People who are new to flying want a small camera drone for the living room and the garden on a calm day. They hit walls, land hard, and pick the craft up by whatever they can reach. They need a palm-sized ducted quadcopter with a Wi-Fi camera that shows its picture live on a phone. No wall or table edge may reach the blades from the side. The user sets the view by hand before take-off, and it must stay there in flight. A spent battery is swapped for a fresh one on the spot, then charged outside the craft on our present charger, which takes single 3.7 V lithium cells.

We are a consumer electronics and toy maker. We have our own toolroom, plastics, metalwork, finishing, electronics and packing departments, and the usual suppliers of motors, cells, fasteners, springs, textiles, castings and printed matter.

| Need | Target or limit |
|---|---|
| Yearly volume | 100,000 |
| Size over everything | fits 155 × 155 × 50 mm |
| Flying mass | at most 75 g |
| Supply and mean flight power | 3.7 V, 14 W |
| Flight per charge | 0.11 h |
| Full thrust on a low battery (3.5 V) | at least 1.1 × weight |
| Live picture | 640 × 480 |
| View | level to straight down |
| Battery change | no tools, pull at most 10 N |
| Hard landing on one corner (20 g) | 12 N upward |
| Front edge into a wall (20 g) | 12 N rearward |
| Handling | 30 N on top, 20 N on the lens surround, 15 N on the power control |
| Coldest flying | 0 °C, still tough in a crash |
| Standard | EN IEC 62115, electric toys |

## Design

I aim for 63 g, well under the 75 g limit, because every gram costs flight time. Each rotor then holds up 16 g in hover. A 20 g stop gives 0.063 × 9.81 × 20 = 12 N, which is the brief's landing and wall load. The energy is 14 W × 0.11 h = 1.54 Wh. A 500 mAh cell at 3.7 V holds 1.85 Wh, so the flight uses 83% of it. I choose a 902035 pouch and allow 37 × 20.5 × 9 mm for it with its protection board. It is the bulkiest thing inside, and the body forms round it.

**Where the body goes**

The most compact layout packs four 57 mm rings together, 114 mm square, with the body on top. A 33 mm wide body that tapers at both ends would then cover about an eighth of each 47 mm propeller's disc. The box allows 155 mm, so I spread the left and right pairs and put the body between them. The rotor axes stand at x ±30.5 and y ±41.5 mm. The blades pass 1.6 mm outside the body's widest point, and the craft is 140 mm wide and 118 mm long.

The other open question is the drive. With the same body, the box would take 64 mm rings and 54 mm propellers, turned slowly through gears. Ideal hover power falls with diameter, so that saves about 13%. A small plastic gear stage loses about 10% and adds weight. I drive direct.

Each motor is a bought 7 × 16.5 mm coreless type with a 1 mm shaft in two sintered bushes. Hover needs 0.75 mN m at 27,000 rpm against a rated 1.0. Full throttle takes 1.1 mN m at 33,000 rpm, slightly over the rating, so it is for short climbs. How long the winding stands it has still to be worked out, and the controller must then hold to that time. The controller limits each motor to 3 mN m, at 4.3 A, and cuts a blocked rotor within 0.2 s. Diagonal pairs turn alike, which gives yaw control without another mechanism.

**One piece that takes the knocks**

Rings, motor pods, struts and deck are one polypropylene moulding. ABS would be stiffer, but it is about a sixth heavier, and an impact grade of PP stays tough at 0 °C. At 100,000 a year a mould for each plastic piece is justified. The frame opens along z, so the lead channels face down and the ribs and posts have 0.6° of draft.

The rings are 9 mm high and 1.1 mm thick at the lower edge, with a solid lip that keeps them round. The blades turn inside that height with 2.3 mm of tip gap. A bridge joins the front and rear ring on each side. Each pod hangs on two struts and a wider arm that carries the motor's leads.

Shared equally, a 12 N landing puts 4 N on each member. Taken as a cantilever over 18.4 mm, a strut sees 74 N mm. Near the ring it is 2.65 mm wide and 3.4 mm deep with rounded corners, a section modulus of about 4.5 mm³, so the stress is about 16 MPa. PP yields at 25 to 30.

The propellers are PA6, which bends in a strike. The feet are TPE and snap into the pods. The outer covers, the nose and the battery's shell are ABS, which moulds crisply and takes glue, paint and welding. The top cover is one piece with the button's guard, and it and the belly cover have 0.8 mm walls. A separate canopy and 1 mm walls would add about 2.5 g.

**A battery that comes out by hand but not in a crash**

A hatch over a loose pouch would leave the user handling a bare cell and a wire plug. Instead the cell sits in a welded case that slides out of the tail, and the case's end completes the body. Two upright leaves of the belly cover close behind barbs on the case's lid, with 0.85 mm of catch as moulded. The leaves are 0.72 mm thick at the top, and I estimate a 4.5 N pull to bend them aside; the contacts' friction comes on top. Leaves of 0.9 mm would take 8 N and leave only 1 N for each contact. In a 20 g stop an 18 g pack pulls with 0.018 × 9.81 × 20 = 3.5 N, so it should stay in.

Two 2.8 × 0.8 mm blades under the flight board enter a socket in the pack. The contacts are rated at 20 A and specified to drag at most 2.5 N each. The craft draws 6.9 A at full throttle and 17.5 A with all motors at their limit.

**A camera that stays where it is put**

The camera turns in the nose on two 2.5 mm trunnions. A 1 mm O-ring sits in a 0.8 mm gap on each side, and its squeeze gives friction, which I estimate at 2 to 5 mN m. A 1.2 g camera with its centre 5 mm off the axis would need 1.2 mN m in a 20 g stop. The ends of the nose recess stop it at level and at straight down.

A 20 N push on the lens surround puts 10 N on each trunnion, 1.4 mm from its root. That is 14 N mm on 1.53 mm³, or 9 MPa.

**Boards and wires**

The flight board is 50 × 24 mm and stands on posts above the deck. One post is directly under the power button, so a thumb's push goes into the frame. The bought Wi-Fi video module uses 3.7 V × 0.3 A = 1.1 W, so the belly has 16 vents under and just behind it.

The motor leads leave through a slot in the pod, run in the channel under the arm, where nibs pinch them, and rise through the deck to keyed plugs. The camera's flex has a slack loop for the tilt. The link between the boards has a loop long enough to plug in with the belly in place. Two wire antennas lie inside the plastic body.

**Putting it together**

1. Feet and motors go into the frame.
2. The flight board is screwed down and the motor plugs are pressed in from above.
3. Nose, camera, belly cover and Wi-Fi board are joined on the bench and plugged together while they lie open.
4. That group comes up from below and is screwed from above.
5. Top cover and button follow, with four screws from below.
6. The propellers are pushed on and the pack slides in.

For repair, the pack comes out first, since it covers two of the four lower screws; these free the top cover and give access to the board and the remaining screws. Propellers pull off.

**Against the brief**

- Volume: met; every plastic piece is moulded and the rest is bought or made as boards and die-cut foam.
- Size: met, 118 × 140 × 42.6 mm within 155 × 155 × 50 mm.
- Blades out of reach from the side: met; they turn inside the rings, about 26 to 28 mm above the ground, and the rings reach from 20 to 29 mm. Above and below, the rings are open to fingers. What a turning blade does to one is to be tested, and if it hurts, the rings need grids, which aren't in the model yet.
- Mass: met by calculation. I aim for 63 g; my tally of pieces comes to 63.5 g, inside the limit, and has to be weighed.
- Supply and power: 3.7 V met; the mean power is to be tested. Hover alone takes 3.7 A × 3.7 V = 13.7 W at 63 g, 1.1 W of it for the Wi-Fi module, and so 12.6 × (63.5/63)^1.5 + 1.1 = 13.9 W at 63.5 g, which leaves little for gusts and climbs. With a separate canopy and 1 mm walls it would be 12.6 × (66/63)^1.5 + 1.1 = 14.6 W at 66 g. The 30 N on the thin top cover and the mean power in flight are to be tested, and if either fails, I ask the buyer whether 14.6 W will do.
- Flight time: to be tested; at 63.5 g, 0.5 Ah / 3.75 A is 0.133 h to empty, and gusts and climbs eat into the margin.
- Thrust at 3.5 V: to be tested; I expect 20 g per rotor, 80 / 63.5 = 1.26 × weight.
- Picture: met by the camera module's 640 × 480; its live transmission to a phone is to be tested.
- View: range met, 0 to 90° down; its hold in flight is to be tested.
- Battery change: no tools, met; the pull is to be tested. The latches' 4.5 N and two contacts at 2.5 N make 9.5 N, a thin margin, and 20 A blades usually drag more, so the socket has to be picked for it. That pull, and the latches' hold against the 3.5 N of a crash without the contacts' help, are to be tested. The pack is a single 3.7 V cell, as the charger needs, but charging is to be tested with a lead that fits the pack's socket.
- Landing: to be tested; the struts pass by calculation.
- Wall: to be tested. I expect about 1.1 mm of tip gap to remain in a frontal hit. From the side, where the brief sets no load, only about 0.4 mm would remain at 12 N. If a blade touches, the ring's lip has to be thicker.
- Hand on top: to be tested; I expect 20 to 24 MPa in the deck's front beams, the thinnest margin in the frame, as PP may yield at 25. If they give, the beams have to be wider than their 1.3 mm.
- Lens and button loads: to be tested; the trunnions pass, with 9 MPa against the 40 or so at which ABS yields, but the small switch has to prove 15 N. If it can't, the button needs a stop of its own beside the switch.
- Crash at 0 °C and EN IEC 62115: to be tested. A cold cell also gives less charge and voltage, so flight time and thrust at 0 °C have to be worked out from its discharge curves.

Three other weak spots remain. The blades are nearly 0.6 mm thick because our moulds fill no thinner in nylon, and thinner ones would be lighter. A low pack leaves little thrust for gusts. The controller also sleeps on the cell, so the pack must be pulled for storage. The instructions have to say so, and the sleep current is still to be worked out, since it can run a forgotten cell flat.

design.py (build123d, millimetres) builds the pieces and their assembly, and ends with product, the parts list, where each made piece names the folder of its shop programs. Its other words: bodies: what moves as one, the first standing still; joins: how the copies of a body hold; joints: a tree, each at 0 in the pose drawn; holds_by: the pair that keeps a setting, or hand, or load; stops: copies that meet at the end of a range; followers: pushed along until they touch; cables: drawn only; order: each copy with the way it comes from, and how far; show: about six seconds of the product at work; set: formed after fitting; comes_out: pulls right out; limbs: a latch, tab or flap that bends as part of its piece; yearly: how many are made in a year; spec: the ratings, loads, sizes and flows of such a product; turn: leaves its place by turning; drives: what moves each axis; tools: tool points with their payload; balances: it walks, flies, swims or balances. Part 1 of 2:

FILE: design.py
"""Beetle: a ducted Wi-Fi camera quadcopter. The nose points to -x, the craft's left side to -y."""
import functools
import math
from itertools import accumulate

from build123d import *


DRAFT = 0.6
LEAN = math.tan(math.radians(DRAFT))
WALL = 1.0
PLAY = 0.25
UP = (Align.CENTER, Align.CENTER, Align.MIN)
SIDES = (1, -1)

# Rotor axes and guard rings
ROTOR_X, ROTOR_Y = 30.5, 41.5
RING_Z, FLARE_Z, LIP_Z, RING_TOP = 20, 25.5, 28.4, 29
RING_BORE, RING_R, LIP_R, RING_EDGE = 25.7, 26.8, 28.5, 0.4
THROAT_Z, CROWN_R = 27.4, 27.2  # the bore runs straight up to a solid lip, which keeps the ring round
BRIDGE_Z, BRIDGE_HALF, BRIDGE_END_R = 25, 7, 5
GUSSET_X, GUSSET_LENGTH = 27, 17

# Pods, struts and arms
POD_R, POD_END_R, POD_Z, POD_WAIST, POD_TOP = 5.4, 3.4, 1.4, 9, 16
POD_FLOOR, LEDGE_R = 2.3, 2.8
SLOT_WIDTH, SLOT_TOP = 1.2, 8.3  # the slots run out through the pod's end
ARM_SKEW = 8
STRUT_WIDTH, ARM_WIDTH, STRUT_EDGE = 3.1, 4.4, 0.7
STRUT_BLEND, ARM_BLEND = (2.5, 0.9), (6, 2.2)  # length and spread of the blends into the ring
STRUT_UNDER = [(4.4, 8.2), (14, 15.4), (26.3, RING_Z)]
STRUT_OVER = [(4.4, 14.6), (17, 21.1), (26.3, 23.1)]
ARM_OVER = [(4.4, 14.6), (17, 21.3), (26.3, 24.2)]
CHANNEL_WIDTH, CHANNEL_DEPTH, PINCH_GAP, PINCH_AT = 1.9, 1.1, 1.1, (10, 17)  # nibs in the channel pinch the pair of leads
FOOT_R, FOOT_STEM, FOOT_BARB = 3, 2.8, 3.5  # stem and barb

# Coreless motor 716: can 7 x 16.5, shaft 1 x 5
MOTOR_D, MOTOR_LENGTH, MOTOR_Z, SHAFT_D, SHAFT_OUT = 7, 16.5, 3.5, 1, 5
POD_BORE, SEAT_LENGTH = 6.92, 2.8
CRUSH_RIBS, CRUSH_D, CRUSH_BORE, CRUSH_TOP = 6, 1.2, 6.98, 14.3  # lengthwise ribs that crush on the can, and the bore between their upper ends
PROP_BORE, PROP_FLATS = 1.1, 0.92  # three flats in the bore crush on the shaft

# Propellers; blade rows are radius, chord, sweep
HUB_D, HUB_Z, HUB_HEIGHT, BLADE_Z = 4.8, 20.6, 12, 6.2
BLADES, PROP_PITCH, BLADE_ROOT, BLADE_THICK, CAMBER = 3, 19, 0.95, 0.55, 0.06  # a cambered blade as thin as the mould fills, thicker toward the hub
AEROFOIL = [(0.5, -1), (0.2, -1), (0.04, -0.7), (0, 0), (0.04, 0.7), (0.2, 1), (0.5, 1), (0.8, 1), (0.96, 0.35), (1, 0), (0.96, -0.35), (0.8, -1)]
BLADE = [(1.5, 3, 0), (4, 4, 0.1), (7, 5.4, 0.3), (11, 6.2, 0.4), (15, 6, 0.3), (19, 5.4, 0), (21.8, 4.6, -0.2), (23.4, 3.6, -0.3)]

# Body: half of the plan at the upper seam, and waterlines (z, front, tail, half width)
PLAN = [(-52, 0), (-50.5, 4.4), (-46.5, 8.1), (-40, 11.3), (-30, 14.1), (-15, 15.9), (0, 16.4), (15, 16), (27, 15.1), (34, 14.2), (38.3, 12), (40.5, 7), (41, 0)]
BELLY_Z = 10.2
HULL = [(BELLY_Z, -40, 26, 7.4), (10.4, -41, 27.5, 8.8), (11, -42.5, 29.6, 10.5), (12, -44, 31.8, 12.3), (13.3, -45.5, 33.5, 13.8), (15, -47.5, 35.4, 15.3), (17.4, -49.4, 37, 15.95), (RING_Z, -51, 38.2, 16.2)]
KEEL_TOP, FLANK_FOOT = (14.2, -46.3, 34.3, 14.4), (13.7, -46.3, 34.3, 14.6)  # the flanks overhang the keel in a crease
BAND = [HULL[-1], (RING_TOP, -52, 41, 16.4)]
SKIRT_Z, SKIRT_X = 26, -37
DOME = [(25.5, -52.3, 41.1, 16.5), (RING_TOP, -52, 41, 16.4), (31, -50.8, 40.7, 16), (33, -47, 39.8, 15), (35, -39.5, 38.2, 13.5), (37, -30, 35.5, 11.5), (39, -18.5, 31, 8.8), (40.6, -7, 25, 5.9), (41.5, 0, 19, 3.6), (41.8, 4, 14.5, 2)]
COVER_WALL, GLUE, PEG_D = 0.8, 0.05, 1.6  # the top and belly covers are thinner than the rest, to save weight
DECK_Z, DECK_TOP = 25, 26

# Nose: its back is an arc about NOSE_AT. Rows are half width, and the heights in the middle, at the recess and on the rim
NOSE_AT, NOSE_R, NOSE_END, NOSE_LEAN = (-31, 24.5), 11, -28.8, 1.5
CHIN = [(90, 11, 3.3, 2.9, 2.2), (72, 11, 3.3, 2.9, 2.3), (54, 11, 3, 2.6, 2.4), (36, 11.05, 2.2, 1.9, 2.4), (18, 11.1, 1.3, 1.2, 2.4), (0, 11.15, 0.9, 1, 2.4)]  # by angle
BROW = [(26.8, 11.2, 1.3, 1.4, 2.4), (29, 11.1, 1.9, 2, 2.4), (30.9, 10.4, 2.4, 2.4, 2.3), (32.2, 8.9, 2.4, 2.3, 2), (33.1, 6.8, 1.9, 1.8, 1.5), (33.6, 4, 0.9, 0.8, 0.7)]  # by height
RECESS_HALF, RECESS_END, RECESS_TOP, RECESS_CORNER, RECESS_LIP = 6.5, -30.5, 26.6, 5, 0.6

# Camera
TILT_X, TILT_Z, TILT_DOWN, TILT_RANGE = -36, 21.2, 30, 90
CARRIER_R, CARRIER_FRONT, CARRIER_WALL, CARRIER_HALF = 5.4, -6.7, 1, 5.7
BEZEL_R, BEZEL_THICK, LENS_HOLE = 5.3, 1.1, 4.4
TRUNNION_D, TRUNNION_END, CHEEK_HALF, SILL_Z = 2.5, 7.7, 7.8, 17
NOSE_PEGS, LUG_SIZE, LUG_CORNER = [(-30.8, s * 6.3) for s in SIDES], (3.4, 5.6, 1.2), 2.6  # the pegs enter two lugs of the belly
HOOD_HALF, HOOD_Z, HOOD_END, FLEX_SLOT = 4.6, 27.1, -33, 3.6
SENSOR_SIDE, SENSOR_LENGTH, SENSOR_X, LENS_D, LENS_X = 6, 2.6, -1, 5.5, -6.65

# Belly
VENT_D, VENT_PITCH, VENT_ROWS = 2, 3.2, [(-22, 5), (-17.2, 6), (-12.4, 5)]
PORT_X, PORT_D, PORT_RING = -4, 1.8, 3.8
SCOOP_X, SCOOP_R, SCOOP_DEPTH = 21, 23, 1.4
SEAM_X, SEAM_ANGLE = 20.8, 35
GRIP_X, GRIP_SIZE, GRIP_PROUD = 22.8, (3, 16), 0.5

# Battery: a 902035 cell in a welded case. The cell is drawn at its largest, with its protection board
CELL_SIZE, CELL_X, CELL_BOARD, TAPE, SWELL = (37, 20.5, 9), 12.3, (2, 18, 6), 0.1, 0.9
CASE_FRONT, CASE_HALF, CASE_Z, CASE_WALL, CASE_CHAMFER = -12.7, 11.5, 12.9, 0.9, 1.4
CASE_TAIL, CASE_CORNER, TAPER_X, TAPER_ANGLE = 37.7, 35.4, -6.5, 30  # the tray's round tail, and its nose, which tapers to find the bay
CELL_Z = CASE_Z + CASE_WALL + TAPE
CASE_TOP = CELL_Z + CELL_SIZE[2] + SWELL
LID_TOP, BAY_HALF = CASE_TOP + WALL, CASE_HALF + PLAY
LID_SKIRT_X, LID_SKIRT_IN, LID_SKIRT_DEEP = -6.2, 1.1, 0.7  # the lid's skirt
RIDGE_HIGH, RIDGE_BASE, MELT_DEEP = 0.3, 0.35, 0.6  # the lid's energy director, and the bead that it melts into
RAIL_Y, RAIL_FRONT, RAMP = 6, -10, (1.4, 0.65)
MOUTH_X, MOUTH_FLARE = 33.5, (4.5, 2.2)

# The pack's latches: two upright leaves in the belly, set askew, close behind barbs on the lid
LATCH_TIP, LATCH_SKEW, LATCH_WIDTH, LATCH_THICK, LATCH_ROOT, LATCH_SWING = (-9.7, 11), 22, 5, 0.72, 13, 5  # the centre of a leaf's round edge
BARB_CATCH, BARB_ANGLE, BARB_LAND, LATCH_PRELOAD = 0.85, 30, 0.2, 0.2  # the leaves are drawn as moulded, and so reach into the barbs by their preload

# Battery connector: two 2.8 x 0.8 tabs (DIN 46244), each straight under its solder pin. Plus lies on the craft's right, toward +y
SOCKET_SIZE, TAB_SIZE, TAB_SLOT, FUNNEL, PIN_PITCH, PIN_D = (4.2, 9, 5), (4.8, 0.8, 2.8), (3.8, 3.6), 0.8, 4, 1.4
SOCKET_X, SOCKET_Z = CASE_FRONT + CASE_WALL + 0.2 + SOCKET_SIZE[0] / 2, CASE_TOP - SOCKET_SIZE[2]
BULKHEAD_X = SOCKET_X + SOCKET_SIZE[0] / 2 + 0.1 + CASE_WALL / 2
PLUG_X, PLUG_DEPTH, PLUG_WIDTH, PLUG_RIB, PLUG_GUIDE = -14.7, 3.4, 7, (1.2, 1), (3.4, 2.1)  # its side ribs run in grooved posts of the frame
POLES = [("VBAT", PIN_PITCH / 2, "red plastic"), ("GND", -PIN_PITCH / 2, "black plastic")]  # net, y and lead
LINK = [("VCAM", 1.5, "red plastic"), ("GND", 0.5, "black plastic"), ("TX", -0.5, "yellow plastic"), ("RX", -1.5, "white plastic")]  # JST SH, pins 1 to 4

# Motor connectors: Molex Pico-EZmate, two poles at 1.2 pitch, pressed in from above; the leads leave along x
HEADER_SIZE, HEADER_AT, HEADER_FLOOR, HEADER_PITCH = (4.5, 4.2, 1.55), (19.2, 8.7), 0.25, 1.2
CRIMP_SIZE, CRIMP_KEY, CRIMP_BARB = (3.6, 3, 1.3), 0.7, 0.3

# Boards
BOARD_SIZE, BOARD_Z, PIN_HOLE, LEAD_NOTCH, SCREW_NOTCH = (50, 24, 0.8), 29.5, 1.6, 3, 2.4
BOARD_TOP = BOARD_Z + BOARD_SIZE[2]
WIFI_SIZE, WIFI_X, WIFI_Z, WIFI_PEGS = (15, 16.4, 0.8), -20.5, 13.6, [(-14.8, 4.8), (-25, -6.6)]
WIFI_CORNER = 1.5  # the module's front corners are cut, to pass the belly's screw bosses
FLEX_SOCKET, LINK_SOCKET = (-23, -1.5), (-18.5, 4.8)
BUTTON_X, BUTTON_D, BUTTON_TOP, BUTTON_TRAVEL, FLANGE_Z, BUTTON_FLOAT = 9, 4.4, 42.2, 0.25, 38.4, 0.3
GUARD_R, GUARD_TOP = 3.5, 42.6  # a dished rim that stands above the button
COLLAR_Z = FLANGE_Z + BUTTON_FLOAT  # the button rests on the switch, clear of the top cover's collar
SWITCH_HIGH, BARO_AT, FOAM_SIZE = 1.9, (-4, 6.5), (5, 5, 4)
BEAM_WIDTH, BEAMS = 1.3, [(-21.2, 28.1), (-18.5, 28.6), (BUTTON_X - 1.25, 28.6), (BUTTON_X + 1.25, 28.6), (27.7, 28.9), (30.3, 28.9)]  # x and top of the deck's beams, by the arms and under the button
GATE_AT, GATE_D = (27.2, 0), 2.6  # a post behind the flight board takes the sprue, so that its stub touches nothing

# Thread-forming screws 1.4
SCREW_CLEAR, SCREW_PILOT, SCREW_WELL, BOSS_D = 1.6, 1.1, 3.1, 3.2
FRONT_SCREWS, FRONT_SEAT = [(-28.2, s * 10.8) for s in SIDES], 18.2
SPIGOT = 0.8  # the frame's front bosses enter the belly's by so much
NOSE_SCREWS = [(-38.9, s * 7.8) for s in SIDES]
MID_SCREWS = [(0, s * 13.4) for s in SIDES]
TAIL_SCREWS, TAIL_SEAT = [(34.5, s * 6) for s in SIDES], 26.4
BOARD_SCREWS, BOARD_POSTS = ([(-s * 13.6, way * s * 6.8) for s in SIDES] for way in SIDES)
PILOTS, PILOT_HIGH, TAB_X = [(-17, 12.8, 14.4), (17, BAY_HALF, 14.3)], 1.6, (-12, 12)  # x, inner and outer y of the belly's tongues; the rear pair also guides the pack
LEAD_D, LEAD_X, LEAD_Y, LEAD_WINDOW, CELL_LEAD_D, ANTENNA_AT = 0.6, 24.2, 11.6, (4, 3.4), 1.2, (23.3, -1)

CORNERS = {"front left": (-1, -1), "front right": (-1, 1), "rear right": (1, 1), "rear left": (1, -1)}
DUCTS = {name: Location((sx * ROTOR_X, sy * ROTOR_Y, 0), -sy * (90 + sx * ARM_SKEW)) for name, (sx, sy) in CORNERS.items()}  # local x runs along the arm
HEADERS = {name: Location((sx * HEADER_AT[0], sy * HEADER_AT[1], BOARD_TOP), 90 - sx * 90) for name, (sx, sy) in CORNERS.items()}  # local x runs along the leads


# ---------------------------------------------------------------- shared forms

def waterline(z, front, tail, half):
    """The body's plan, stretched from front to tail and to a half width."""
    loop = PLAN + [(x, -y) for x, y in PLAN[-2:0:-1]]
    runs = [0, *accumulate(math.dist(a, b) for a, b in zip(loop, loop[1:] + loop[:1]))]
    start, end, widest = PLAN[0][0], PLAN[-1][0], max(y for _, y in PLAN)
    points = [Vector(front + (x - start) * (tail - front) / (end - start), y * half / widest, z) for x, y in loop]
    return Wire([Edge.make_spline(points, periodic=True, parameters=runs)])


def inset(rows, depth):
    """Waterlines that lie depth inside those given, measured square to the surface."""
    out = []
    for k, (z, front, tail, half) in enumerate(rows):
        a, b = rows[max(k - 1, 0)], rows[min(k + 1, len(rows) - 1)]
        side, fore, aft = (math.atan2(way * (b[i] - a[i]), b[0] - a[0]) for i, way in ((3, 1), (1, -1), (2, 1)))
        along = lambda slope: depth * (1 - math.sin(side) * math.sin(slope)) / math.cos(slope)
        out.append((z + depth * math.sin(side), front + along(fore), tail - along(aft), half - depth * math.cos(side)))
    return out


def lofted(rows):
    return Solid.make_loft([waterline(*row) for row in rows], ruled=len(rows) == 2)


@functools.cache
def hull(depth=0):
    """The lower body, or the room that lies depth inside it and is open above."""
    if not depth:
        return lofted(HULL[:5] + [KEEL_TOP]) + lofted([FLANK_FOOT] + HULL[5:])
    rows = [(z, front + 0.3 * depth, tail, half) for z, front, tail, half in inset(HULL, depth)]  # a little thicker toward the nose
    _, front, tail, half = rows[-1]
    return lofted(rows + [(RING_Z + 2, front - 0.6, tail + 0.6, half + 0.1)])


@functools.cache
def dome(depth=0):
    """The upper body, or the surface that lies depth inside it."""
    rows = inset(DOME, depth)
    return lofted([(rows[0][0] - 0.3 * bool(depth), *rows[0][1:]), *rows[1:]])


def band(z0, z1, depth=0):
    """The frame's waist between two heights, depth inside its skin."""
    at = lambda z: tuple(a + (b - a) * (z - RING_Z) / (RING_TOP - RING_Z) + s * depth for a, b, s in zip(*BAND, (0, 1, -1, -1)))
    return lofted([at(z0), at(z1)])


def across(corners, half=30):
    """A side outline drawn out to both sides."""
    with BuildPart() as prism:
        with BuildSketch(Plane.XZ):
            Polygon(*corners, align=None)
        extrude(amount=half, both=True)
    return prism.part


def post(at, d, z0, z1, lean=LEAN):
    """A round boss or hole with draft: d across at z1, wider at z0."""
    way = 1 if z1 > z0 else -1
    return Solid.make_cone(d / 2 + lean * abs(z1 - z0), d / 2, abs(z1 - z0), Plane((*at, z0), x_dir=(1, 0, 0), z_dir=(0, 0, way)))


def rib(at, size, z0, z1):
    """A rectangular rib or pocket with draft: size at z1, wider at z0."""
    more = 2 * LEAN * abs(z1 - z0)
    return Solid.make_loft([Wire.make_rect(size[0] + m, size[1] + m, Plane((*at, z))) for z, m in ((z0, more), (z1, 0))], ruled=True)


def peg(at, d, z0, z1, lead=0.3):
    """A post with a lead-in at its end."""
    way = 1 if z1 > z0 else -1
    return post(at, d, z0, z1 - way * lead) + post(at, d - 2 * lead, z1 - way * lead, z1, 1)


def pilot(at, z, depth):
    """A pilot hole with a lead-in, from z upward, or downward if its depth is negative."""
    mouth = Plane((*at, z), x_dir=(1, 0, 0), z_dir=(0, 0, depth))
    return Solid.make_cylinder(SCREW_PILOT / 2, abs(depth), mouth) + Solid.make_cone(SCREW_PILOT / 2 + 0.2, SCREW_PILOT / 2 - 0.1, 0.45, mouth)


def behind_nose(gap=0.0):
    """All that lies behind the nose's back face, gap away from it."""
    (x, z), r = NOSE_AT, NOSE_R - gap
    with BuildPart() as room:
        with BuildSketch(Plane.XZ):
            with BuildLine():
                CenterArc(NOSE_AT, r, 180, 90)
                Polyline((x, z - r), (NOSE_END + gap, z - r), (NOSE_END + gap, 0), (60, 0), (60, 50), (x - r - (50 - z) * math.tan(math.radians(NOSE_LEAN)), 50), (x - r, z))
            make_face()
        extrude(amount=30, both=True)
    return room.part


def behind_seam(gap=0.0):
    """All that lies behind the seam between belly and battery: upright under the tray, raked above."""
    x, knee = SEAM_X + gap, CASE_Z + CASE_CHAMFER + 0.1
    return across([(x, 5), (60, 5), (60, 30), (x + (30 - knee) / math.tan(math.radians(SEAM_ANGLE)), 30), (x, knee)])


def above_seam(drop=0.0):
    """All that lies above the seam between frame and top cover, which steps down at the nose."""
    return across([(-60, SKIRT_Z - drop), (SKIRT_X - 1, SKIRT_Z - drop), (SKIRT_X, RING_TOP - drop), (60, RING_TOP - drop), (60, 60), (-60, 60)])


# ---------------------------------------------------------------- frame

def strut_edge(points, lift=0.0):
    """An edge of a strut: straight from the pod, then curving over to the ring."""
    a, b, c = (Vector(r, z + lift) for r, z in points)
    return [Edge.make_line(a, b), Edge.make_tangent_arc(b, b - a, c)]


def wedge(width):
    """A wall along x that is width thick on the floor and thins upward."""
    with BuildPart() as wall:
        with BuildSketch(Plane.YZ):
            Trapezoid(width, RING_TOP, 90 - DRAFT, align=(Align.CENTER, Align.MIN))
        extrude(amount=40)
    return wall.part


def spoke_plan(width, blend, z):
    """A strut from above, at one height: parallel sides that spread into the ring."""
    (length, spread), half = blend, width / 2 - LEAN * z
    start, end = STRUT_UNDER[0][0] - 1, STRUT_UNDER[-1][0]
    with BuildLine() as plan:
        for s in SIDES:
            side = Line((start, s * half), (end - length, s * half))
            TangentArc(side @ 1, (end, s * (half + spread)), tangent=side % 1)
        Line((start, half), (start, -half))
        Line((end, half + spread), (end, -half - spread))
    return plan.wire().translate((0, 0, z))


def spoke(width, over, blend):
    with BuildPart() as strut:
        with BuildSketch(Plane.XZ):
            with BuildLine():
                add(strut_edge(STRUT_UNDER) + strut_edge(over))
                Line(STRUT_UNDER[0], over[0])
                Line(STRUT_UNDER[-1], over[-1])
            make_face()
        extrude(amount=2 * width, both=True)
        add(Solid.make_loft([spoke_plan(width, blend, z) for z in (0, RING_TOP)], ruled=True), mode=Mode.INTERSECT)
        fillet([e for e in strut.edges() if e.bounding_box().size.X > 0.5], STRUT_EDGE)
    return strut.part


def lead_channel(more=0.0):
    """The way of a motor's leads: up a slot in the pod, under the arm and into the body."""
    lift = CHANNEL_DEPTH + more
    (r0, z0), (r1, z1) = STRUT_UNDER[0], STRUT_UNDER[-1]
    with BuildPart() as way:
        with BuildSketch(Plane.XZ):
            with BuildLine():
                add(strut_edge(STRUT_UNDER, lift))
                Polyline((r1, z1 + lift), (r1 + 3.2, z1 + lift), (r1 + 3.3, 0), (2, 0), (2.1, z0 + lift), (r0, z0 + lift))
            make_face()
        extrude(amount=3, both=True)
        add(wedge(CHANNEL_WIDTH + 2 * more), mode=Mode.INTERSECT)
        if not more:
            with Locations(*[(r, s * (PINCH_GAP / 2 + 1), 0) for r in PINCH_AT for s in SIDES]):
                Cylinder(1, RING_TOP, align=UP, mode=Mode.SUBTRACT)
    return way.part


def motor_seat(top=POD_TOP):
    """The pod's bore: a straight seat above the ledge, then draft and a lead-in."""
    r, mouth = POD_BORE / 2, POD_BORE / 2 + 0.15
    with BuildPart() as seat:
        with BuildSketch(Plane.XZ):
            Polygon((0, POD_FLOOR), (LEDGE_R, POD_FLOOR), (LEDGE_R + 0.05, MOTOR_Z), (r, MOTOR_Z), (r, MOTOR_Z + SEAT_LENGTH), (mouth, POD_TOP - 0.5), (mouth + 0.3, POD_TOP), (mouth + 0.3, top + 1), (0, top + 1), align=None)
        revolve(axis=Axis.Z)
    return seat.part


@functools.cache
def duct():
    """A guard ring with its pod, two struts and the arm, which lies along x."""
    with BuildPart() as unit:
        with BuildSketch(Plane.XZ) as ring:
            with BuildLine():
                outer = Line((RING_R, RING_Z), (RING_R + 0.2, FLARE_Z))
                TangentArc(outer @ 1, (LIP_R - 0.3, LIP_Z - 0.5), tangent=outer % 1)
                ThreePointArc((LIP_R - 0.3, LIP_Z - 0.5), (LIP_R, LIP_Z + 0.1), (LIP_R - 0.5, RING_TOP))
                inner = Line((RING_BORE, RING_Z), (RING_BORE + 0.1, THROAT_Z))
                TangentArc(inner @ 1, (CROWN_R, RING_TOP), tangent=inner % 1)
                Line((CROWN_R, RING_TOP), (LIP_R - 0.5, RING_TOP))
                Line(inner @ 0, outer @ 0)
            make_face()
            fillet(ring.vertices().sort_by_distance((RING_BORE, RING_Z, 0))[0], RING_EDGE)
        revolve(axis=Axis.Z)
        with BuildSketch(Plane.XZ) as pod:
            Polygon((0, POD_Z), (POD_END_R, POD_Z), (POD_R - 0.08, POD_Z + 1), (POD_R, POD_WAIST), (POD_R - 0.1, POD_TOP), (0, POD_TOP), align=None)
            fillet(pod.vertices().sort_by_distance((POD_R, POD_Z + 1, 0))[0], 1.6)
            fillet(pod.vertices().sort_by_distance((POD_R, POD_TOP, 0))[0], 0.7)
        revolve(axis=Axis.Z)
        add(spoke(ARM_WIDTH, ARM_OVER, ARM_BLEND))
        with PolarLocations(0, 2, 120, 240):
            add(spoke(STRUT_WIDTH, STRUT_OVER, STRUT_BLEND))
        add(motor_seat(), mode=Mode.SUBTRACT)
        with PolarLocations((CRUSH_BORE + CRUSH_D) / 2, CRUSH_RIBS, 180 / CRUSH_RIBS):
            add(peg((0, 0), CRUSH_D, MOTOR_Z - 0.2, CRUSH_TOP))
        Cylinder(FOOT_STEM / 2, POD_WAIST, align=UP, mode=Mode.SUBTRACT)
        with PolarLocations(POD_R - 0.5, 3, 60):
            add(rib((0, 0), (3.2, SLOT_WIDTH), 0, SLOT_TOP), mode=Mode.SUBTRACT)
    return unit.part


def bridge():
    """The web that ties a front ring to a rear ring, cored out from below."""
    with BuildPart() as web:
        for z0, z1, half, mode in ((LIP_Z, BRIDGE_Z, BRIDGE_HALF, Mode.ADD), (BRIDGE_Z, LIP_Z - WALL, BRIDGE_HALF - WALL, Mode.SUBTRACT)):
            with BuildSketch(Plane.XY.offset(z0)):
                Rectangle(2 * ROTOR_X - 2 * RING_BORE + 1, 2 * half + 6)
                with GridLocations(0, 2 * (BRIDGE_HALF + BRIDGE_END_R), 1, 2):
                    Circle(BRIDGE_END_R + BRIDGE_HALF - half, mode=Mode.SUBTRACT)
            extrude(amount=z1 - z0, taper=DRAFT, mode=mode)
        with GridLocations(2 * ROTOR_X, 0, 2, 1):
            Cylinder(RING_R + 0.02, RING_TOP, align=UP, mode=Mode.SUBTRACT)
    return web.part


def duct_air():
    """The air in a duct from just above its struts' undersides, out to the middle of the ring's wall."""
    (r0, z0), (r1, z1), lift = STRUT_UNDER[0], STRUT_UNDER[-1], STRUT_EDGE + 0.1
    with BuildPart() as air:
        with BuildSketch(Plane.XZ):
            with BuildLine():
                add(strut_edge(STRUT_UNDER, lift))
                Polyline((r1, z1 + lift), (r1 + 0.25, FLARE_Z), (r1 + 0.7, FLARE_Z + 1.6), (LIP_R - 0.6, LIP_Z), (LIP_R - 0.6, 60), (0, 60), (0, z0 + lift), (r0, z0 + lift))
            make_face()
        revolve(axis=Axis.Z)
    return air.part


def gusset():
    """The fill between the rear left ring and the body."""
    with BuildPart() as fill:
        add(rib((GUSSET_X, -15.3), (GUSSET_LENGTH, 6), LIP_Z - 0.2, RING_Z))
        with Locations((ROTOR_X, -ROTOR_Y, -0.5)):
            add(duct_air(), mode=Mode.SUBTRACT)
            Cylinder(RING_BORE + 0.2, RING_TOP, align=UP, mode=Mode.SUBTRACT)
    return fill.part


def hood(more=0.0):
    """The room over the camera, which runs out through the hood's end, or the hood that stands more outside it."""
    end = HOOD_END if more else HOOD_END + PLAY
    return rib(((end - 50) / 2, 0), (50 + end, 2 * (HOOD_HALF + more)), DECK_Z + (0.3 if more else -0.2), HOOD_Z + more)


def deck_openings():
    """Windows in the deck: for the camera's cables, the battery plug's tabs, and the motor leads with their plugs."""
    windows = [((HOOD_END + 3.5, 0), (8, 2 * HOOD_HALF - 0.2)), ((PLUG_X + (PLUG_DEPTH + TAB_SIZE[0]) / 2, 0), (TAB_SIZE[0] + 1, PIN_PITCH + 2))]
    windows += [((sx * LEAD_X, sy * LEAD_Y), LEAD_WINDOW) for sx, sy in CORNERS.values()]
    return [Solid.make_box(*size, DECK_TOP - DECK_Z + 0.2, Plane((x - size[0] / 2, y - size[1] / 2, DECK_Z - 0.1))) for (x, y), size in windows]


def plug_way():
    """The battery plug's way down through the deck, and the grooves for its ribs."""
    sizes = [(PLUG_DEPTH + 0.2, PLUG_WIDTH + 0.2), (PLUG_RIB[0] + 0.1, PLUG_WIDTH + 2 * PLUG_RIB[1] + 0.2)]
    return [rib((PLUG_X, 0), size, SOCKET_Z, DECK_TOP + 0.1) for size in sizes]


def mouth():
    """The mouth of the battery bay, flared at its sides and along the deck's edge."""
    (length, spread), start = MOUTH_FLARE, MOUTH_X - 4

    def plan(z):
        half = BAY_HALF + LEAN * (DECK_Z - z)
        side = [(start, half), (MOUTH_X, half), (MOUTH_X + length, half + spread), (MOUTH_X + 3 * length, half + spread)]
        return Wire.make_polygon([(x, y, z) for x, y in side + [(x, -y) for x, y in side[::-1]]])

    _, front, tail, half = BAND[-1]
    edge = lofted([(DECK_Z, front, tail - 2.6, half + 0.5), (DECK_Z + 0.8, front, tail - 0.6, half + 0.5)])
    return Solid.make_loft([plan(RING_Z - 1), plan(DECK_Z + 0.7)], ruled=True) - edge


def under_deck():
    _, front, tail, half = HULL[-1]
    return lofted([(RING_Z - 1, front + WALL, tail - WALL, half - WALL), (DECK_Z, front + WALL + 0.1, tail - WALL - 0.1, half - WALL - 0.1)])


def make_frame():
    with BuildPart() as frame:
        add(band(RING_Z, RING_TOP))
        add(behind_nose(GLUE), mode=Mode.INTERSECT)
        add(above_seam(), mode=Mode.SUBTRACT)
        with Locations(*DUCTS.values()):
            add(duct())
        with GridLocations(0, 2 * ROTOR_Y, 1, 2):
            add(bridge())
        left = [gusset(), gusset().mirror(Plane.YZ)]
        add(left + [fill.mirror(Plane.XZ) for fill in left])
        # Rooms above and below the deck, and the mouth of the battery bay
        add(band(DECK_TOP, RING_TOP + 1, WALL), mode=Mode.SUBTRACT)
        add(under_deck(), mode=Mode.SUBTRACT)
        add(mouth(), mode=Mode.SUBTRACT)
        # Bosses, the posts under the flight board, cross beams, and fingers that keep the trunnions down
        add([peg(at, BOSS_D, DECK_Z + 0.5, RING_Z - SPIGOT) for at in FRONT_SCREWS])
        add([rib((x - 0.6, y * 1.16), (2 * WALL, 2.8), DECK_Z + 0.5, RING_Z + 0.2) for x, y in FRONT_SCREWS])
        add([rib((PLUG_X, s * (PLUG_WIDTH + PLUG_GUIDE[1] + 0.2) / 2), PLUG_GUIDE, DECK_Z + 0.5, SOCKET_Z + 1) for s in SIDES])
        add(post(GATE_AT, GATE_D, DECK_Z + 0.5, BOARD_Z))
        add([post(at, BOSS_D, DECK_Z + 0.5, BOARD_Z) for at in BOARD_SCREWS])
        add([post(at, 1.8, DECK_Z + 0.5, BOARD_Z) for at in BOARD_POSTS] + [post((BUTTON_X, 0), 2.6, DECK_Z + 0.5, BOARD_Z)])
        add([rib((x, 0), (BEAM_WIDTH, 40), DECK_Z + 0.5, z) & band(DECK_Z, RING_TOP, WALL / 2) for x, z in BEAMS])
        add([post(at, SCREW_WELL + 1.8, DECK_Z + 0.5, TAIL_SEAT + WALL) for at in TAIL_SCREWS])
        add([rib((TILT_X, s * (RECESS_HALF + 0.65)), (2.3, 1), DECK_Z + 0.5, TILT_Z + TRUNNION_D / 2 + PLAY) for s in SIDES])
        add(hood(WALL) & behind_nose(0.2))
        add([hood(), *deck_openings()], mode=Mode.SUBTRACT)
        add(plug_way(), mode=Mode.SUBTRACT)
        with Locations((TILT_X - 2, 0, HOOD_Z - 0.5)):
            Box(8, FLEX_SLOT, 2, align=(Align.MIN, Align.CENTER, Align.MIN), mode=Mode.SUBTRACT)
        with Locations(*DUCTS.values()):
            add(lead_channel(), mode=Mode.SUBTRACT)
        add([post(at, SCREW_WELL, DECK_Z - 1, TAIL_SEAT) for at in TAIL_SCREWS], mode=Mode.SUBTRACT)
        add([post(at, SCREW_CLEAR, RING_Z - 1, DECK_TOP + 0.1) for at in FRONT_SCREWS], mode=Mode.SUBTRACT)
        with Locations(*[(*at, RING_Z - 1) for at in NOSE_SCREWS + MID_SCREWS + TAIL_SCREWS]):
            Cylinder(SCREW_CLEAR / 2, 9, align=UP, mode=Mode.SUBTRACT)
        add([pilot(at, BOARD_Z, -5.5) for at in BOARD_SCREWS], mode=Mode.SUBTRACT)
    return frame.part


def make_foot():
    with BuildPart() as foot:
        with BuildSketch(Plane.XZ) as outline:
            Polygon((0, 0), (FOOT_R - 0.1, 0), (FOOT_R, POD_Z), (FOOT_STEM / 2, POD_Z), (FOOT_STEM / 2, POD_FLOOR), (FOOT_BARB / 2, POD_FLOOR), (FOOT_BARB / 2, POD_FLOOR + 0.25), (1.1, MOTOR_Z - 0.3), (0, MOTOR_Z - 0.3), align=None)
            fillet(outline.vertices().sort_by_distance((FOOT_R, 0, 0))[0], 1)
        revolve(axis=Axis.Z)
    return foot.part


# ---------------------------------------------------------------- covers

def scoop(more=0.0):
    return Solid.make_sphere(SCOOP_R + more, Plane((SCOOP_X, 0, BELLY_Z + SCOOP_DEPTH - SCOOP_R), z_dir=(0, 1, 0), x_dir=(0, 0, -1)))


def latch():
    """The right leaf. Its inner face leads the pack in, and its round front edge holds the barb."""
    sections = []
    for z in (BELLY_Z, LID_TOP):
        with BuildSketch(Plane.XY.offset(z)) as section:
            with Locations(Location(LATCH_TIP, LATCH_SKEW) * Pos(LATCH_WIDTH / 2, 0)):
                SlotCenterToCenter(LATCH_WIDTH, LATCH_THICK + 2 * LEAN * (LID_TOP - z))
        sections.append(section.sketch.wire())
    return Solid.make_loft(sections, ruled=True)


def belly_pilot(x, inner, outer):
    """A tongue on the right wall that rises inside the frame's, with a lead-in."""
    top = RING_Z + PILOT_HIGH
    corners = [(inner - 0.05, BELLY_Z), (outer + 1, BELLY_Z), (outer + 1, RING_Z), (outer, RING_Z), (outer - 0.02, top - 0.6), (outer - 0.5, top), (inner + 0.08, top)]
    return Solid.make_loft([Wire.make_polygon([(x + s * (WALL / 2 + LEAN * (top - z)), y, z) for y, z in corners]) for s in SIDES], ruled=True)


def belly_fittings():
    """What stands inside the belly cover: bosses, the battery's rails, guides and latches, pilots, and the Wi-Fi board's posts."""
    length, drop = RAMP
    with BuildPart() as inside:
        add([post(at, SCREW_WELL + 2 * WALL, BELLY_Z, RING_Z) for at in FRONT_SCREWS])
        add([post(at, BOSS_D, BELLY_Z, DECK_Z) for at in MID_SCREWS])
        add([rib((x, y * 1.15), (2.4, 2.4), BELLY_Z, RING_Z - 0.3) for x, y in MID_SCREWS])
        add([rib(((RAIL_FRONT + SEAM_X + 1) / 2, s * RAIL_Y), (SEAM_X + 1 - RAIL_FRONT, WALL), BELLY_Z, CASE_Z) for s in SIDES])
        add([post((x, s * y), 2.4, BELLY_Z, WIFI_Z) for x, y in WIFI_PEGS for s in SIDES])
        add(scoop(COVER_WALL))
        add(across([(SEAM_X - 2 * length, CASE_Z + drop), (SEAM_X + 2 * length, CASE_Z - 3 * drop), (SEAM_X + 2 * length, CASE_Z + drop)]), mode=Mode.SUBTRACT)
        add(hull(WALL / 2), mode=Mode.INTERSECT)
        add([peg(at, BOSS_D - 0.1, RING_Z, DECK_Z) for at in MID_SCREWS])
        add([post(at, 1.2, WIFI_Z - 0.5, WIFI_Z + 1.4) for at in WIFI_PEGS])
        right = [upright & belly_room() for upright in [latch(), *(belly_pilot(*row) for row in PILOTS)]]
        add(right + [upright.mirror(Plane.XZ) for upright in right])
    return inside.part


@functools.cache
def belly_room():
    """The belly's inside, out to the middle of its wall, and all that lies above."""
    return hull(WALL / 2) + rib((0, 0), (60, 40), RING_Z + 1, DECK_TOP)


def nose_lugs(bottom=SILL_Z + GLUE, high=LUG_SIZE[2]):
    """They reach in from the front bosses, over the nose's sill."""
    (x, y), (width, length, _) = NOSE_PEGS[0], LUG_SIZE
    with BuildPart() as lugs:
        with BuildSketch(Plane.XY.offset(bottom)) as plan:
            with Locations((x, y + (length - width) / 2)):
                Rectangle(width, length)
            chamfer(plan.vertices().sort_by_distance((x - width, y + length, 0))[0], LUG_CORNER)
            mirror(about=Plane.XZ)
        extrude(amount=high)
    return lugs.solids()


def make_belly_cover():
    with BuildPart() as cover:
        add(hull())
        add(hull(COVER_WALL), mode=Mode.SUBTRACT)
        add(belly_fittings())
        add(scoop(), mode=Mode.SUBTRACT)
        add(behind_nose(GLUE), mode=Mode.INTERSECT)
        add(behind_seam(), mode=Mode.SUBTRACT)
        add(nose_lugs())
        with Locations(*[(*at, SILL_Z) for at in NOSE_PEGS]):
            Cylinder(PEG_D / 2 + 0.05, 2, align=UP, mode=Mode.SUBTRACT)
        add([post(at, BOSS_D + 0.15, RING_Z + 0.1, RING_Z - SPIGOT) for at in FRONT_SCREWS], mode=Mode.SUBTRACT)
        with BuildSketch(Plane.XY.offset(BELLY_Z - 1)):
            for x, count in VENT_ROWS:
                with Locations((x, 0)), GridLocations(0, VENT_PITCH, 1, count):
                    Circle(VENT_D / 2)
            with Locations((PORT_X, 0)):
                Circle(PORT_D / 2)
        extrude(amount=3, mode=Mode.SUBTRACT)
        add(post((PORT_X, 0), PORT_RING, BELLY_Z - 1, BELLY_Z + 0.3), mode=Mode.SUBTRACT)
        add([post(at, SCREW_WELL, BELLY_Z - 1, FRONT_SEAT) for at in FRONT_SCREWS], mode=Mode.SUBTRACT)
        with Locations(*[(*at, FRONT_SEAT) for at in FRONT_SCREWS]):
            Cylinder(SCREW_CLEAR / 2, 4, mode=Mode.SUBTRACT)
        add([pilot(at, DECK_Z, -5) for at in MID_SCREWS], mode=Mode.SUBTRACT)
    return cover.part


def make_top_cover():
    with BuildPart() as cover:
        add(dome())
        add(dome(COVER_WALL), mode=Mode.SUBTRACT)
        add(above_seam(), mode=Mode.INTERSECT)
        add(behind_nose(GLUE), mode=Mode.INTERSECT)
        with BuildPart():
            add([post(at, BOSS_D, 40, DECK_TOP) for at in FRONT_SCREWS])
            add([post(at, BOSS_D, 40, TAIL_SEAT + WALL) for at in TAIL_SCREWS])
            add(post((BUTTON_X, 0), BUTTON_D + 2.3, 45, COLLAR_Z))
            add(dome(WALL / 2), mode=Mode.INTERSECT)
        # Tabs that locate it inside the frame's rim
        with BuildPart():
            add([rib((x, s * 15), (WALL, 3.4), 40, RING_TOP - 1.4) for x in TAB_X for s in SIDES])
            add(dome(WALL / 2), mode=Mode.INTERSECT)
            add(band(DECK_TOP, RING_TOP + 0.05, -WALL) - band(DECK_Z, RING_TOP + 1, WALL + 0.15), mode=Mode.SUBTRACT)
        add([pilot(at, DECK_TOP, 5.6) for at in FRONT_SCREWS] + [pilot(at, TAIL_SEAT + WALL, 5) for at in TAIL_SCREWS], mode=Mode.SUBTRACT)
        # The dished rim round the button, and the button's hole
        with BuildPart():
            with BuildSketch(Plane.XZ.shift_origin((BUTTON_X, 0, GUARD_TOP))):
                Polygon((0, -3), (GUARD_R + 2.8, -3), (GUARD_R + 0.4, 0), (GUARD_R - 0.2, 0), (BUTTON_D / 2, -0.7), (0, -0.7), align=None)
            revolve(axis=Axis((BUTTON_X, 0, 0), (0, 0, 1)))
            add(dome(WALL / 2), mode=Mode.SUBTRACT)
        with Locations((BUTTON_X, 0, COLLAR_Z)):
            Cylinder(BUTTON_D / 2 + 0.15, 5, align=UP, mode=Mode.SUBTRACT)
    return cover.part


def make_button():
    r, tip = BUTTON_D / 2, BOARD_TOP + SWITCH_HIGH - FLANGE_Z
    with BuildPart() as button:
        with BuildSketch(Plane.XZ) as outline:
            Polygon((0, tip), (0.9, tip), (1.1, -WALL), (r + 0.9, -WALL), (r + 0.9, 0), (r, 0), (r - 0.05, BUTTON_TOP - FLANGE_Z), (0, BUTTON_TOP - FLANGE_Z), align=None)
            fillet(outline.vertices().sort_by_distance((r, BUTTON_TOP - FLANGE_Z, 0))[0], 0.6)
        revolve(axis=Axis.Z)
    return button.part


def shield_section(origin, out, half, middle, edge, rim):
    """A section of the nose's shield: a rounded rim each side of a dished or crowned middle."""
    place = lambda y, h: Vector(origin[0] + h * out[0], y, origin[1] + h * out[1])
    side = [(half, -0.6), (half * 0.97, rim * 0.55), (half * 0.82, rim), (half * 0.56, edge)]
    points = [place(y, h) for y, h in [*side, (0, middle), *((-y, h) for y, h in side[::-1])]]
    way = Vector(out[0], 0, out[1])
    curve = Edge.make_spline(points, [way * rim * 0.45, -way * rim * 0.45], parameters=[0, 2, 4.2, 7.3, 13.5, 19.7, 22.8, 25, 27], scale=False)
    return Wire([curve, Edge.make_line(points[-1], points[0])])


def recess():
    """The room in which the camera swings: open to the front and below. Its round ends are the tilt's stops."""
    centre, mouth = RECESS_END - RECESS_HALF, BELLY_Z - 1
    with BuildPart() as room:
        with BuildSketch(Plane.YZ.offset(centre)) as half:
            Polygon((0, mouth), (RECESS_HALF, mouth), (RECESS_HALF - LEAN * (RECESS_TOP - mouth), RECESS_TOP), (0, RECESS_TOP), align=None)
            fillet(half.vertices().sort_by_distance((RECESS_HALF, RECESS_TOP, 0))[0], RECESS_CORNER)
        revolve(half.sketch, Axis((centre, 0, 0), (0, 0, -1)), 90)
        extrude(half.sketch, -20)
        mirror(about=Plane.XZ)
    return room.part


def between_cheeks(more=0.0):
    """The room above the sill, between the cheeks, which opens upward."""
    front = NOSE_AT[0] - NOSE_R + 0.3
    return rib((front + 10, 0), (20, 2 * (RECESS_HALF - 0.05 + more)), 40, SILL_Z - more)


def shield():
    (x, z), ways = NOSE_AT, [(-math.cos(math.radians(row[0])), -math.sin(math.radians(row[0]))) for row in CHIN]
    sections = [shield_section((NOSE_END + 1, z - NOSE_R), (0, -1), *CHIN[0][1:])]
    sections += [shield_section((x + NOSE_R * u, z + NOSE_R * w), (u, w), *row[1:]) for (u, w), row in zip(ways, CHIN)]
    sections += [shield_section((x - NOSE_R - (row[0] - z) * math.tan(math.radians(NOSE_LEAN)), row[0]), (-1, 0), *row[1:]) for row in BROW]
    return Solid.make_loft(sections)


def make_nose():
    chin = NOSE_AT[1] - NOSE_R
    with BuildPart() as nose:
        add(shield())
        add(recess(), mode=Mode.SUBTRACT)
        fillet(nose.faces().sort_by(SortBy.AREA)[-1].inner_wires()[0].edges(), RECESS_LIP)
        add(behind_nose(), mode=Mode.SUBTRACT)
        # The cheeks that carry the camera, and the bosses that hang the nose under the deck
        with BuildPart():
            add(rib((RECESS_END + WALL - 8, 0), (16, 2 * CHEEK_HALF), chin - 0.4, SILL_Z))
            add(rib((TILT_X - 3, 0), (12, 2 * CHEEK_HALF - 0.2), chin - 0.3, DECK_Z - 0.2))
            add([post(at, BOSS_D - 0.4, chin - 0.3, DECK_Z) for at in NOSE_SCREWS])
            add([rib((x - 2.2, y), (3, 1.8), chin - 0.3, DECK_Z - 0.5) for x, y in NOSE_SCREWS])
            add(behind_nose(-0.2), mode=Mode.INTERSECT)
            add(recess(), mode=Mode.SUBTRACT)
        add(between_cheeks(), mode=Mode.SUBTRACT)
        add([peg(at, PEG_D, SILL_Z - 0.5, SILL_Z + 2) for at in NOSE_PEGS])
        with BuildSketch(Plane.XZ):
            with Locations((TILT_X, TILT_Z + 3)):
                SlotCenterToCenter(6, TRUNNION_D + 0.2, rotation=90)
        extrude(amount=TRUNNION_END + 0.5, both=True, mode=Mode.SUBTRACT)
        add([post(at, SCREW_WELL, BELLY_Z - 1, FRONT_SEAT) for at in FRONT_SCREWS], mode=Mode.SUBTRACT)
        add([pilot(at, DECK_Z, -5) for at in NOSE_SCREWS], mode=Mode.SUBTRACT)
    return nose.part


# ---------------------------------------------------------------- camera

def make_camera_carrier():
    """One of two like halves. The lens looks along -x, the trunnion stands along z."""
    r, inner, land = CARRIER_R, CARRIER_R - CARRIER_WALL, SENSOR_SIDE / 2 + 0.1
    front, back = SENSOR_X - SENSOR_LENGTH / 2 - 0.1, SENSOR_X + SENSOR_LENGTH / 2 + 0.1
    with BuildPart() as half:
        with BuildSketch():
            with BuildLine():
                CenterArc((0, 0), r, 0, 90)
                Polyline((0, r), (CARRIER_FRONT + 0.05, r), (CARRIER_FRONT, inner), (front - WALL - 0.05, inner), (front - WALL, LENS_D / 2 + 0.1), (SENSOR_X, LENS_D / 2 + 0.1), (SENSOR_X, 0), (r, 0))
            make_face()
        revolve(axis=Axis.X, revolution_arc=180)
        add(post((0, 0), TRUNNION_D + 2.6, r - 1.4, CARRIER_HALF))
        Cylinder(TRUNNION_D / 2, TRUNNION_END, align=UP)
        chamfer(half.edges().sort_by(Axis.Z)[-1], 0.3)
        add(rib((SENSOR_X, 0), (back - front, 2 * land), -1, land), mode=Mode.SUBTRACT)
        with BuildSketch():
            with BuildLine():
                arc = CenterArc((0, 0), inner, 0, 69)
                Polyline(arc @ 1, (back + WALL + 0.1, 0), arc @ 0)
            make_face()
        revolve(axis=Axis.X, revolution_arc=180, mode=Mode.SUBTRACT)
        Box(r + 1, 1.2, FLEX_SLOT / 2, align=(Align.MIN, Align.CENTER, Align.MIN), mode=Mode.SUBTRACT)
        with Locations((SENSOR_X, (land + r) / 2)):
            Cylinder(0.5, 1, align=(Align.CENTER, Align.CENTER, Align.MAX))
        with Locations((SENSOR_X, -(land + r) / 2)):
            Cylinder(0.6, 1.3, align=UP, mode=Mode.SUBTRACT)
    return half.part


def make_bezel():
    """Its face looks along +z; the spigot enters the carrier."""
    spigot, hole = CARRIER_R - CARRIER_WALL - 0.1, LENS_HOLE / 2
    with BuildPart() as bezel:
        with BuildSketch(Plane.XZ) as outline:
            Polygon((hole, 0), (spigot - 1.25, 0), (spigot - 1.2, -1.4), (spigot - 0.2, -1.4), (spigot, -1.1), (spigot, 0), (BEZEL_R, 0), (BEZEL_R - 0.05, BEZEL_THICK), (4.2, BEZEL_THICK),
                    (3.6, BEZEL_THICK - 0.1), (3, BEZEL_THICK), (hole + 0.3, BEZEL_THICK), (hole, BEZEL_THICK - 0.3), align=None)
            fillet(outline.vertices().sort_by_distance((BEZEL_R, BEZEL_THICK, 0))[0], 0.4)
        revolve(axis=Axis.Z)
    return bezel.part


def make_camera_module():
    with BuildPart() as module:
        with Locations((SENSOR_X, 0, 0)):
            Box(SENSOR_LENGTH, SENSOR_SIDE, SENSOR_SIDE)
        with BuildSketch():
            with BuildLine():
                Polyline((LENS_X, 1.7), (LENS_X, LENS_D / 2), (SENSOR_X, LENS_D / 2), (SENSOR_X, 0), (LENS_X - 0.6, 0))
                TangentArc((LENS_X - 0.6, 0), (LENS_X, 1.7), tangent=(0, 1))
            make_face()
        revolve(axis=Axis.X)
    return module.part


def make_friction_ring():
    with BuildPart() as ring:
        Torus(TRUNNION_D / 2 + 0.5, 0.5)
    return ring.part

# ---------------------------------------------------------------- drives

def make_motor():
    """Can, central tube, magnet, two sintered bushes, brushes and end cap."""
    r, top, bush = MOTOR_D / 2, MOTOR_LENGTH, SHAFT_D / 2 + 0.015
    with BuildPart() as motor:
        with BuildSketch(Plane.XZ):
            Polygon((0, 0), (r - 0.2, 0), (r, 0.2), (r, top - 0.3), (r - 0.3, top), (bush, top), (bush, top - 1.6), (0.95, top - 1.6), (0.95, 6), (bush, 6), (bush, 4.5), (2.4, 4.5), (2.4, top - 2.2),
                    (1.5, top - 2.2), (1.5, top - 0.4), (r - 0.4, top - 0.4), (r - 0.4, 1.2), (0.8, 1.2), (0.8, 0.7), (0, 0.7), align=None)
        revolve(axis=Axis.Z)
        with Locations((0, 0, 1.2)), GridLocations(0, 2.1, 1, 2):
            Box(3, 0.2, 1.2, align=UP)
    return motor.part


def make_motor_rotor():
    """Shaft, commutator and cup winding."""
    r, top = SHAFT_D / 2, MOTOR_LENGTH + SHAFT_OUT
    with BuildPart() as rotor:
        with BuildSketch(Plane.XZ):
            Polygon((0, 0.72), (r, 0.85), (r, 1.4), (0.93, 1.4), (0.93, 3.2), (2.95, 3.2), (2.95, MOTOR_LENGTH - 1.2), (2.55, MOTOR_LENGTH - 1.2), (2.55, 4), (0.9, 4), (0.9, 4.45), (r, 4.45),
                    (r, top - 0.15), (r - 0.15, top), (0, top), align=None)
        revolve(axis=Axis.Z)
    return rotor.part


def blade_chord(r, chord, sweep, hand):
    """Leading and trailing edge of a blade's section; hand 1 turns anticlockwise from above."""
    angle = math.atan(PROP_PITCH / (2 * math.pi * math.hypot(r, 5)))
    along = Vector(0, hand * math.cos(angle), math.sin(angle))
    return [Vector(r, 0, BLADE_Z) + along * (sweep + s * chord / 2) for s in SIDES]


def blade_point(row, hand, u, v=0):
    """A point of a section: u along the chord from the leading edge, v from the lower face (-1) to the upper (1)."""
    (r, chord, _), (lead, trail) = row, blade_chord(*row, hand)
    up, thick = Vector(0, 0, chord / abs(lead.Y - trail.Y)), BLADE_THICK + (BLADE_ROOT - BLADE_THICK) * BLADE[0][0] / r
    return lead + (trail - lead) * u + up * (thick / 2 * v + CAMBER * chord * 4 * u * (1 - u))


def blade_section(row, hand):
    """A cambered section that thins to its trailing edge. The mould parts on its edges."""
    points = [blade_point(row, hand, u, v) for u, v in AEROFOIL]
    return Wire([Edge.make_spline(points, periodic=True, parameters=list(range(len(points) + 1)))])


def propeller(hand):
    r, bore = HUB_D / 2, PROP_BORE / 2
    with BuildPart() as prop:
        with BuildSketch(Plane.XZ.rotated((0, 0, 180 / BLADES))) as hub:
            Polygon((0, 0), (r - 0.15, 0), (r, BLADE_Z), (r - 0.15, HUB_HEIGHT), (0, HUB_HEIGHT), align=None)
            fillet(hub.vertices().sort_by_distance((r, HUB_HEIGHT, 0))[0], 1.6)
        revolve(axis=Axis.Z)
        with PolarLocations(0, BLADES):
            add(Solid.make_loft([blade_section(row, hand) for row in BLADE]))
        # The bore's floor stops on the shaft's end, so that the hub stays clear of the can
        with BuildSketch():
            Circle(bore)
            RegularPolygon(PROP_FLATS / 2, 3, major_radius=False, mode=Mode.INTERSECT)
        extrude(amount=MOTOR_Z + MOTOR_LENGTH + SHAFT_OUT - HUB_Z, mode=Mode.SUBTRACT)
        Cone(bore + 0.25, bore - 0.15, 0.6, align=UP, mode=Mode.SUBTRACT)
    return prop.part


def make_propeller_cw():
    return propeller(-1)


def make_propeller_ccw():
    return propeller(1)


# ---------------------------------------------------------------- battery

def tray_plan(z, depth):
    """The tray's plan at one height, depth inside its widest: a tapered nose, straight sides and a round tail."""
    half, front, angle = CASE_HALF - depth, CASE_FRONT + depth, math.radians(TAPER_ANGLE)
    shoulder = TAPER_X + depth * math.tan(angle / 2)
    side = [(CASE_CORNER - 0.7 * depth, half), (shoulder, half), (front, half - (shoulder - front) * math.tan(angle))]
    with BuildLine() as plan:
        sides = Polyline(*side, *[(x, -y) for x, y in side[::-1]])
        ThreePointArc(sides @ 1, (CASE_TAIL - depth, 0), sides @ 0)
    return plan.wire().translate((0, 0, z))


def tray(*rows):
    """A solid through plans of the tray; rows are height and depth."""
    return Solid.make_loft([tray_plan(*row) for row in rows], ruled=True)


def case_room(more=0.0):
    """The room for cell and socket, which opens upward."""
    floor, end, wall, corner = CASE_Z + CASE_WALL - more, CELL_X + CELL_SIZE[0] / 2 + 0.2 + more, CASE_WALL + 0.1 - more, CASE_CHAMFER - 0.6
    with BuildPart() as room:
        add(tray((floor, wall + 0.1 + corner), (floor + corner, wall + 0.1), (DECK_Z, wall - 0.01)))
        add(across([(-20, 0), (end, 0), (end, floor), (end + 5, RING_Z - 0.5), (end + 7, RING_Z + 1), (end + 7, 30), (-20, 30)]), mode=Mode.INTERSECT)
        add(rib((SEAM_X + 5.7, 0), (8.6 + 2 * more, 14 + 2 * more), CASE_Z + 2, BELLY_Z) & hull(WALL + 0.1 - more))
    return room.part


def cap_pockets(more=0.0):
    """They core out the end cap's shoulders, each side of the tray."""
    return hull(WALL + 0.1 - more) & rib((SEAM_X + 4, 0), (9 + 2 * more, 40), RING_Z + 1, 16 - more)


def make_battery_case():
    with BuildPart() as case:
        # The end cap, which is the lower half of the tail, with its nail grip
        add(hull())
        add(behind_seam(GLUE), mode=Mode.INTERSECT)
        split(bisect_by=Plane.XY.offset(RING_Z - PLAY), keep=Keep.BOTTOM)
        add(cap_pockets(), mode=Mode.SUBTRACT)
        with BuildSketch(Plane.XY.offset(BELLY_Z + 0.6)):
            with Locations((GRIP_X, 0)):
                SlotOverall(GRIP_SIZE[1], GRIP_SIZE[0], rotation=90)
        extrude(amount=-0.6 - GRIP_PROUD, taper=20)
        with BuildPart():
            add(tray((CASE_Z, CASE_CHAMFER), (CASE_Z + CASE_CHAMFER, 0), (CASE_TOP, 0.1)))
            add(across([(-20, 0), (26, 0), (26, CASE_Z), (33, RING_Z - 1.5), (40, RING_Z), (40, 30), (-20, 30)]), mode=Mode.INTERSECT)
        add(case_room(), mode=Mode.SUBTRACT)
        # The bulkhead that shuts off the cell and backs the socket, the socket's seat, and the notches for tabs and leads
        with BuildPart():
            add(rib((BULKHEAD_X, 0), (CASE_WALL, 2 * CASE_HALF), CASE_Z + 0.5, CASE_TOP - 0.1))
            add([rib((SOCKET_X - 0.2, s * (SOCKET_SIZE[1] + CASE_WALL + 0.3) / 2), (SOCKET_SIZE[0] + 1, CASE_WALL), CASE_Z + 0.5, CASE_TOP - 1.2) for s in SIDES])
            add(rib((SOCKET_X - 0.8, 0), (SOCKET_SIZE[0], CASE_WALL), CASE_Z + 0.5, SOCKET_Z - 0.05))
            add(case_room(0.4), mode=Mode.INTERSECT)
        add(rib((BULKHEAD_X, 0), (2, PIN_PITCH + CELL_LEAD_D + 0.4), CASE_TOP + 1, CELL_Z + 0.4), mode=Mode.SUBTRACT)
        add(rib((CASE_FRONT, 0), (3, PIN_PITCH + TAB_SIZE[1] + 2 * FUNNEL + 0.4), CASE_TOP + 1, SOCKET_Z + 0.2), mode=Mode.SUBTRACT)
    return case.part


def barbs():
    """The lid's front corners. The latches press on their rear flanks, and so draw the pack home and centre it."""
    (x, y), r, slope = LATCH_TIP, LATCH_THICK / 2, math.radians(BARB_ANGLE)
    touch, crest = Vector(x, y) - Vector(math.sin(slope), math.cos(slope)) * (r - LATCH_PRELOAD), y - r + BARB_CATCH
    flank = lambda v: (touch.X - (v - touch.Y) / math.tan(slope), v)
    land, front = flank(crest)[0] - BARB_LAND, CASE_FRONT + 0.1
    side = [flank(crest - 1.7), flank(crest), (land, crest), (front, crest - (land - front) * math.tan(slope))]
    with BuildPart() as ears:
        with BuildSketch(Plane.XY.offset(CASE_TOP)):
            Polygon(*side, *[(u, -v) for u, v in side[::-1]], align=None)
        extrude(amount=WALL)
    return ears.part


def lid_plate():
    """The lid with its barbs, the skirt that locates it in the case, and a tongue that shuts the bulkhead's notch over the leads."""
    with BuildPart() as lid:
        add(tray((CASE_TOP - LID_SKIRT_DEEP, LID_SKIRT_IN + 0.1), (CASE_TOP + 0.2, LID_SKIRT_IN - 0.03)))
        add(tray((CASE_TOP - 1, LID_SKIRT_IN + WALL), (CASE_TOP + 0.3, LID_SKIRT_IN + WALL + 0.1)), mode=Mode.SUBTRACT)
        split(bisect_by=Plane.YZ.offset(LID_SKIRT_X))
        add(tray((CASE_TOP, 0.1), (LID_TOP, 0.11)))
        add(barbs())
        add(rib((BULKHEAD_X, 0), (CASE_WALL, PIN_PITCH + CELL_LEAD_D), CASE_TOP + 0.2, CELL_Z + 3))
    return lid.part


def make_battery_lid():
    """As it is after welding: the melt has run into the gap between skirt and wall."""
    with BuildPart() as lid:
        add(tray((CASE_TOP - MELT_DEEP, LID_SKIRT_IN - 0.07), (CASE_TOP + 0.1, LID_SKIRT_IN - 0.08)))
        add(tray((CASE_TOP - 1, LID_SKIRT_IN + 0.4), (CASE_TOP + 0.3, LID_SKIRT_IN + 0.4)), mode=Mode.SUBTRACT)
        split(bisect_by=Plane.YZ.offset(LID_SKIRT_X))
        add(lid_plate())
    return lid.part


def weld_ridge():
    """The energy director under the lid, over the middle of the case's rim. It melts away as the lid is welded down."""
    middle, tip = 0.1 + CASE_WALL / 2, CASE_TOP - RIDGE_HIGH
    outer, inner = (tray((tip, middle - s * 0.02), (CASE_TOP, middle - s * RIDGE_BASE / 2)) for s in SIDES)
    return outer - inner - rib((CASE_FRONT, 0), (3, SOCKET_SIZE[1]), CASE_TOP + 1, tip - 1)


def make_cell():
    length, width, thick = CELL_SIZE
    with BuildPart() as cell:
        with Locations((CELL_BOARD[0] / 2, 0)):
            Box(length - CELL_BOARD[0], width, thick, align=UP)
        fillet(cell.edges().filter_by(Axis.X), 1.5)
        with Locations(((CELL_BOARD[0] - length) / 2, 0, 0.5)):
            Box(*CELL_BOARD, align=UP)
    return cell.part
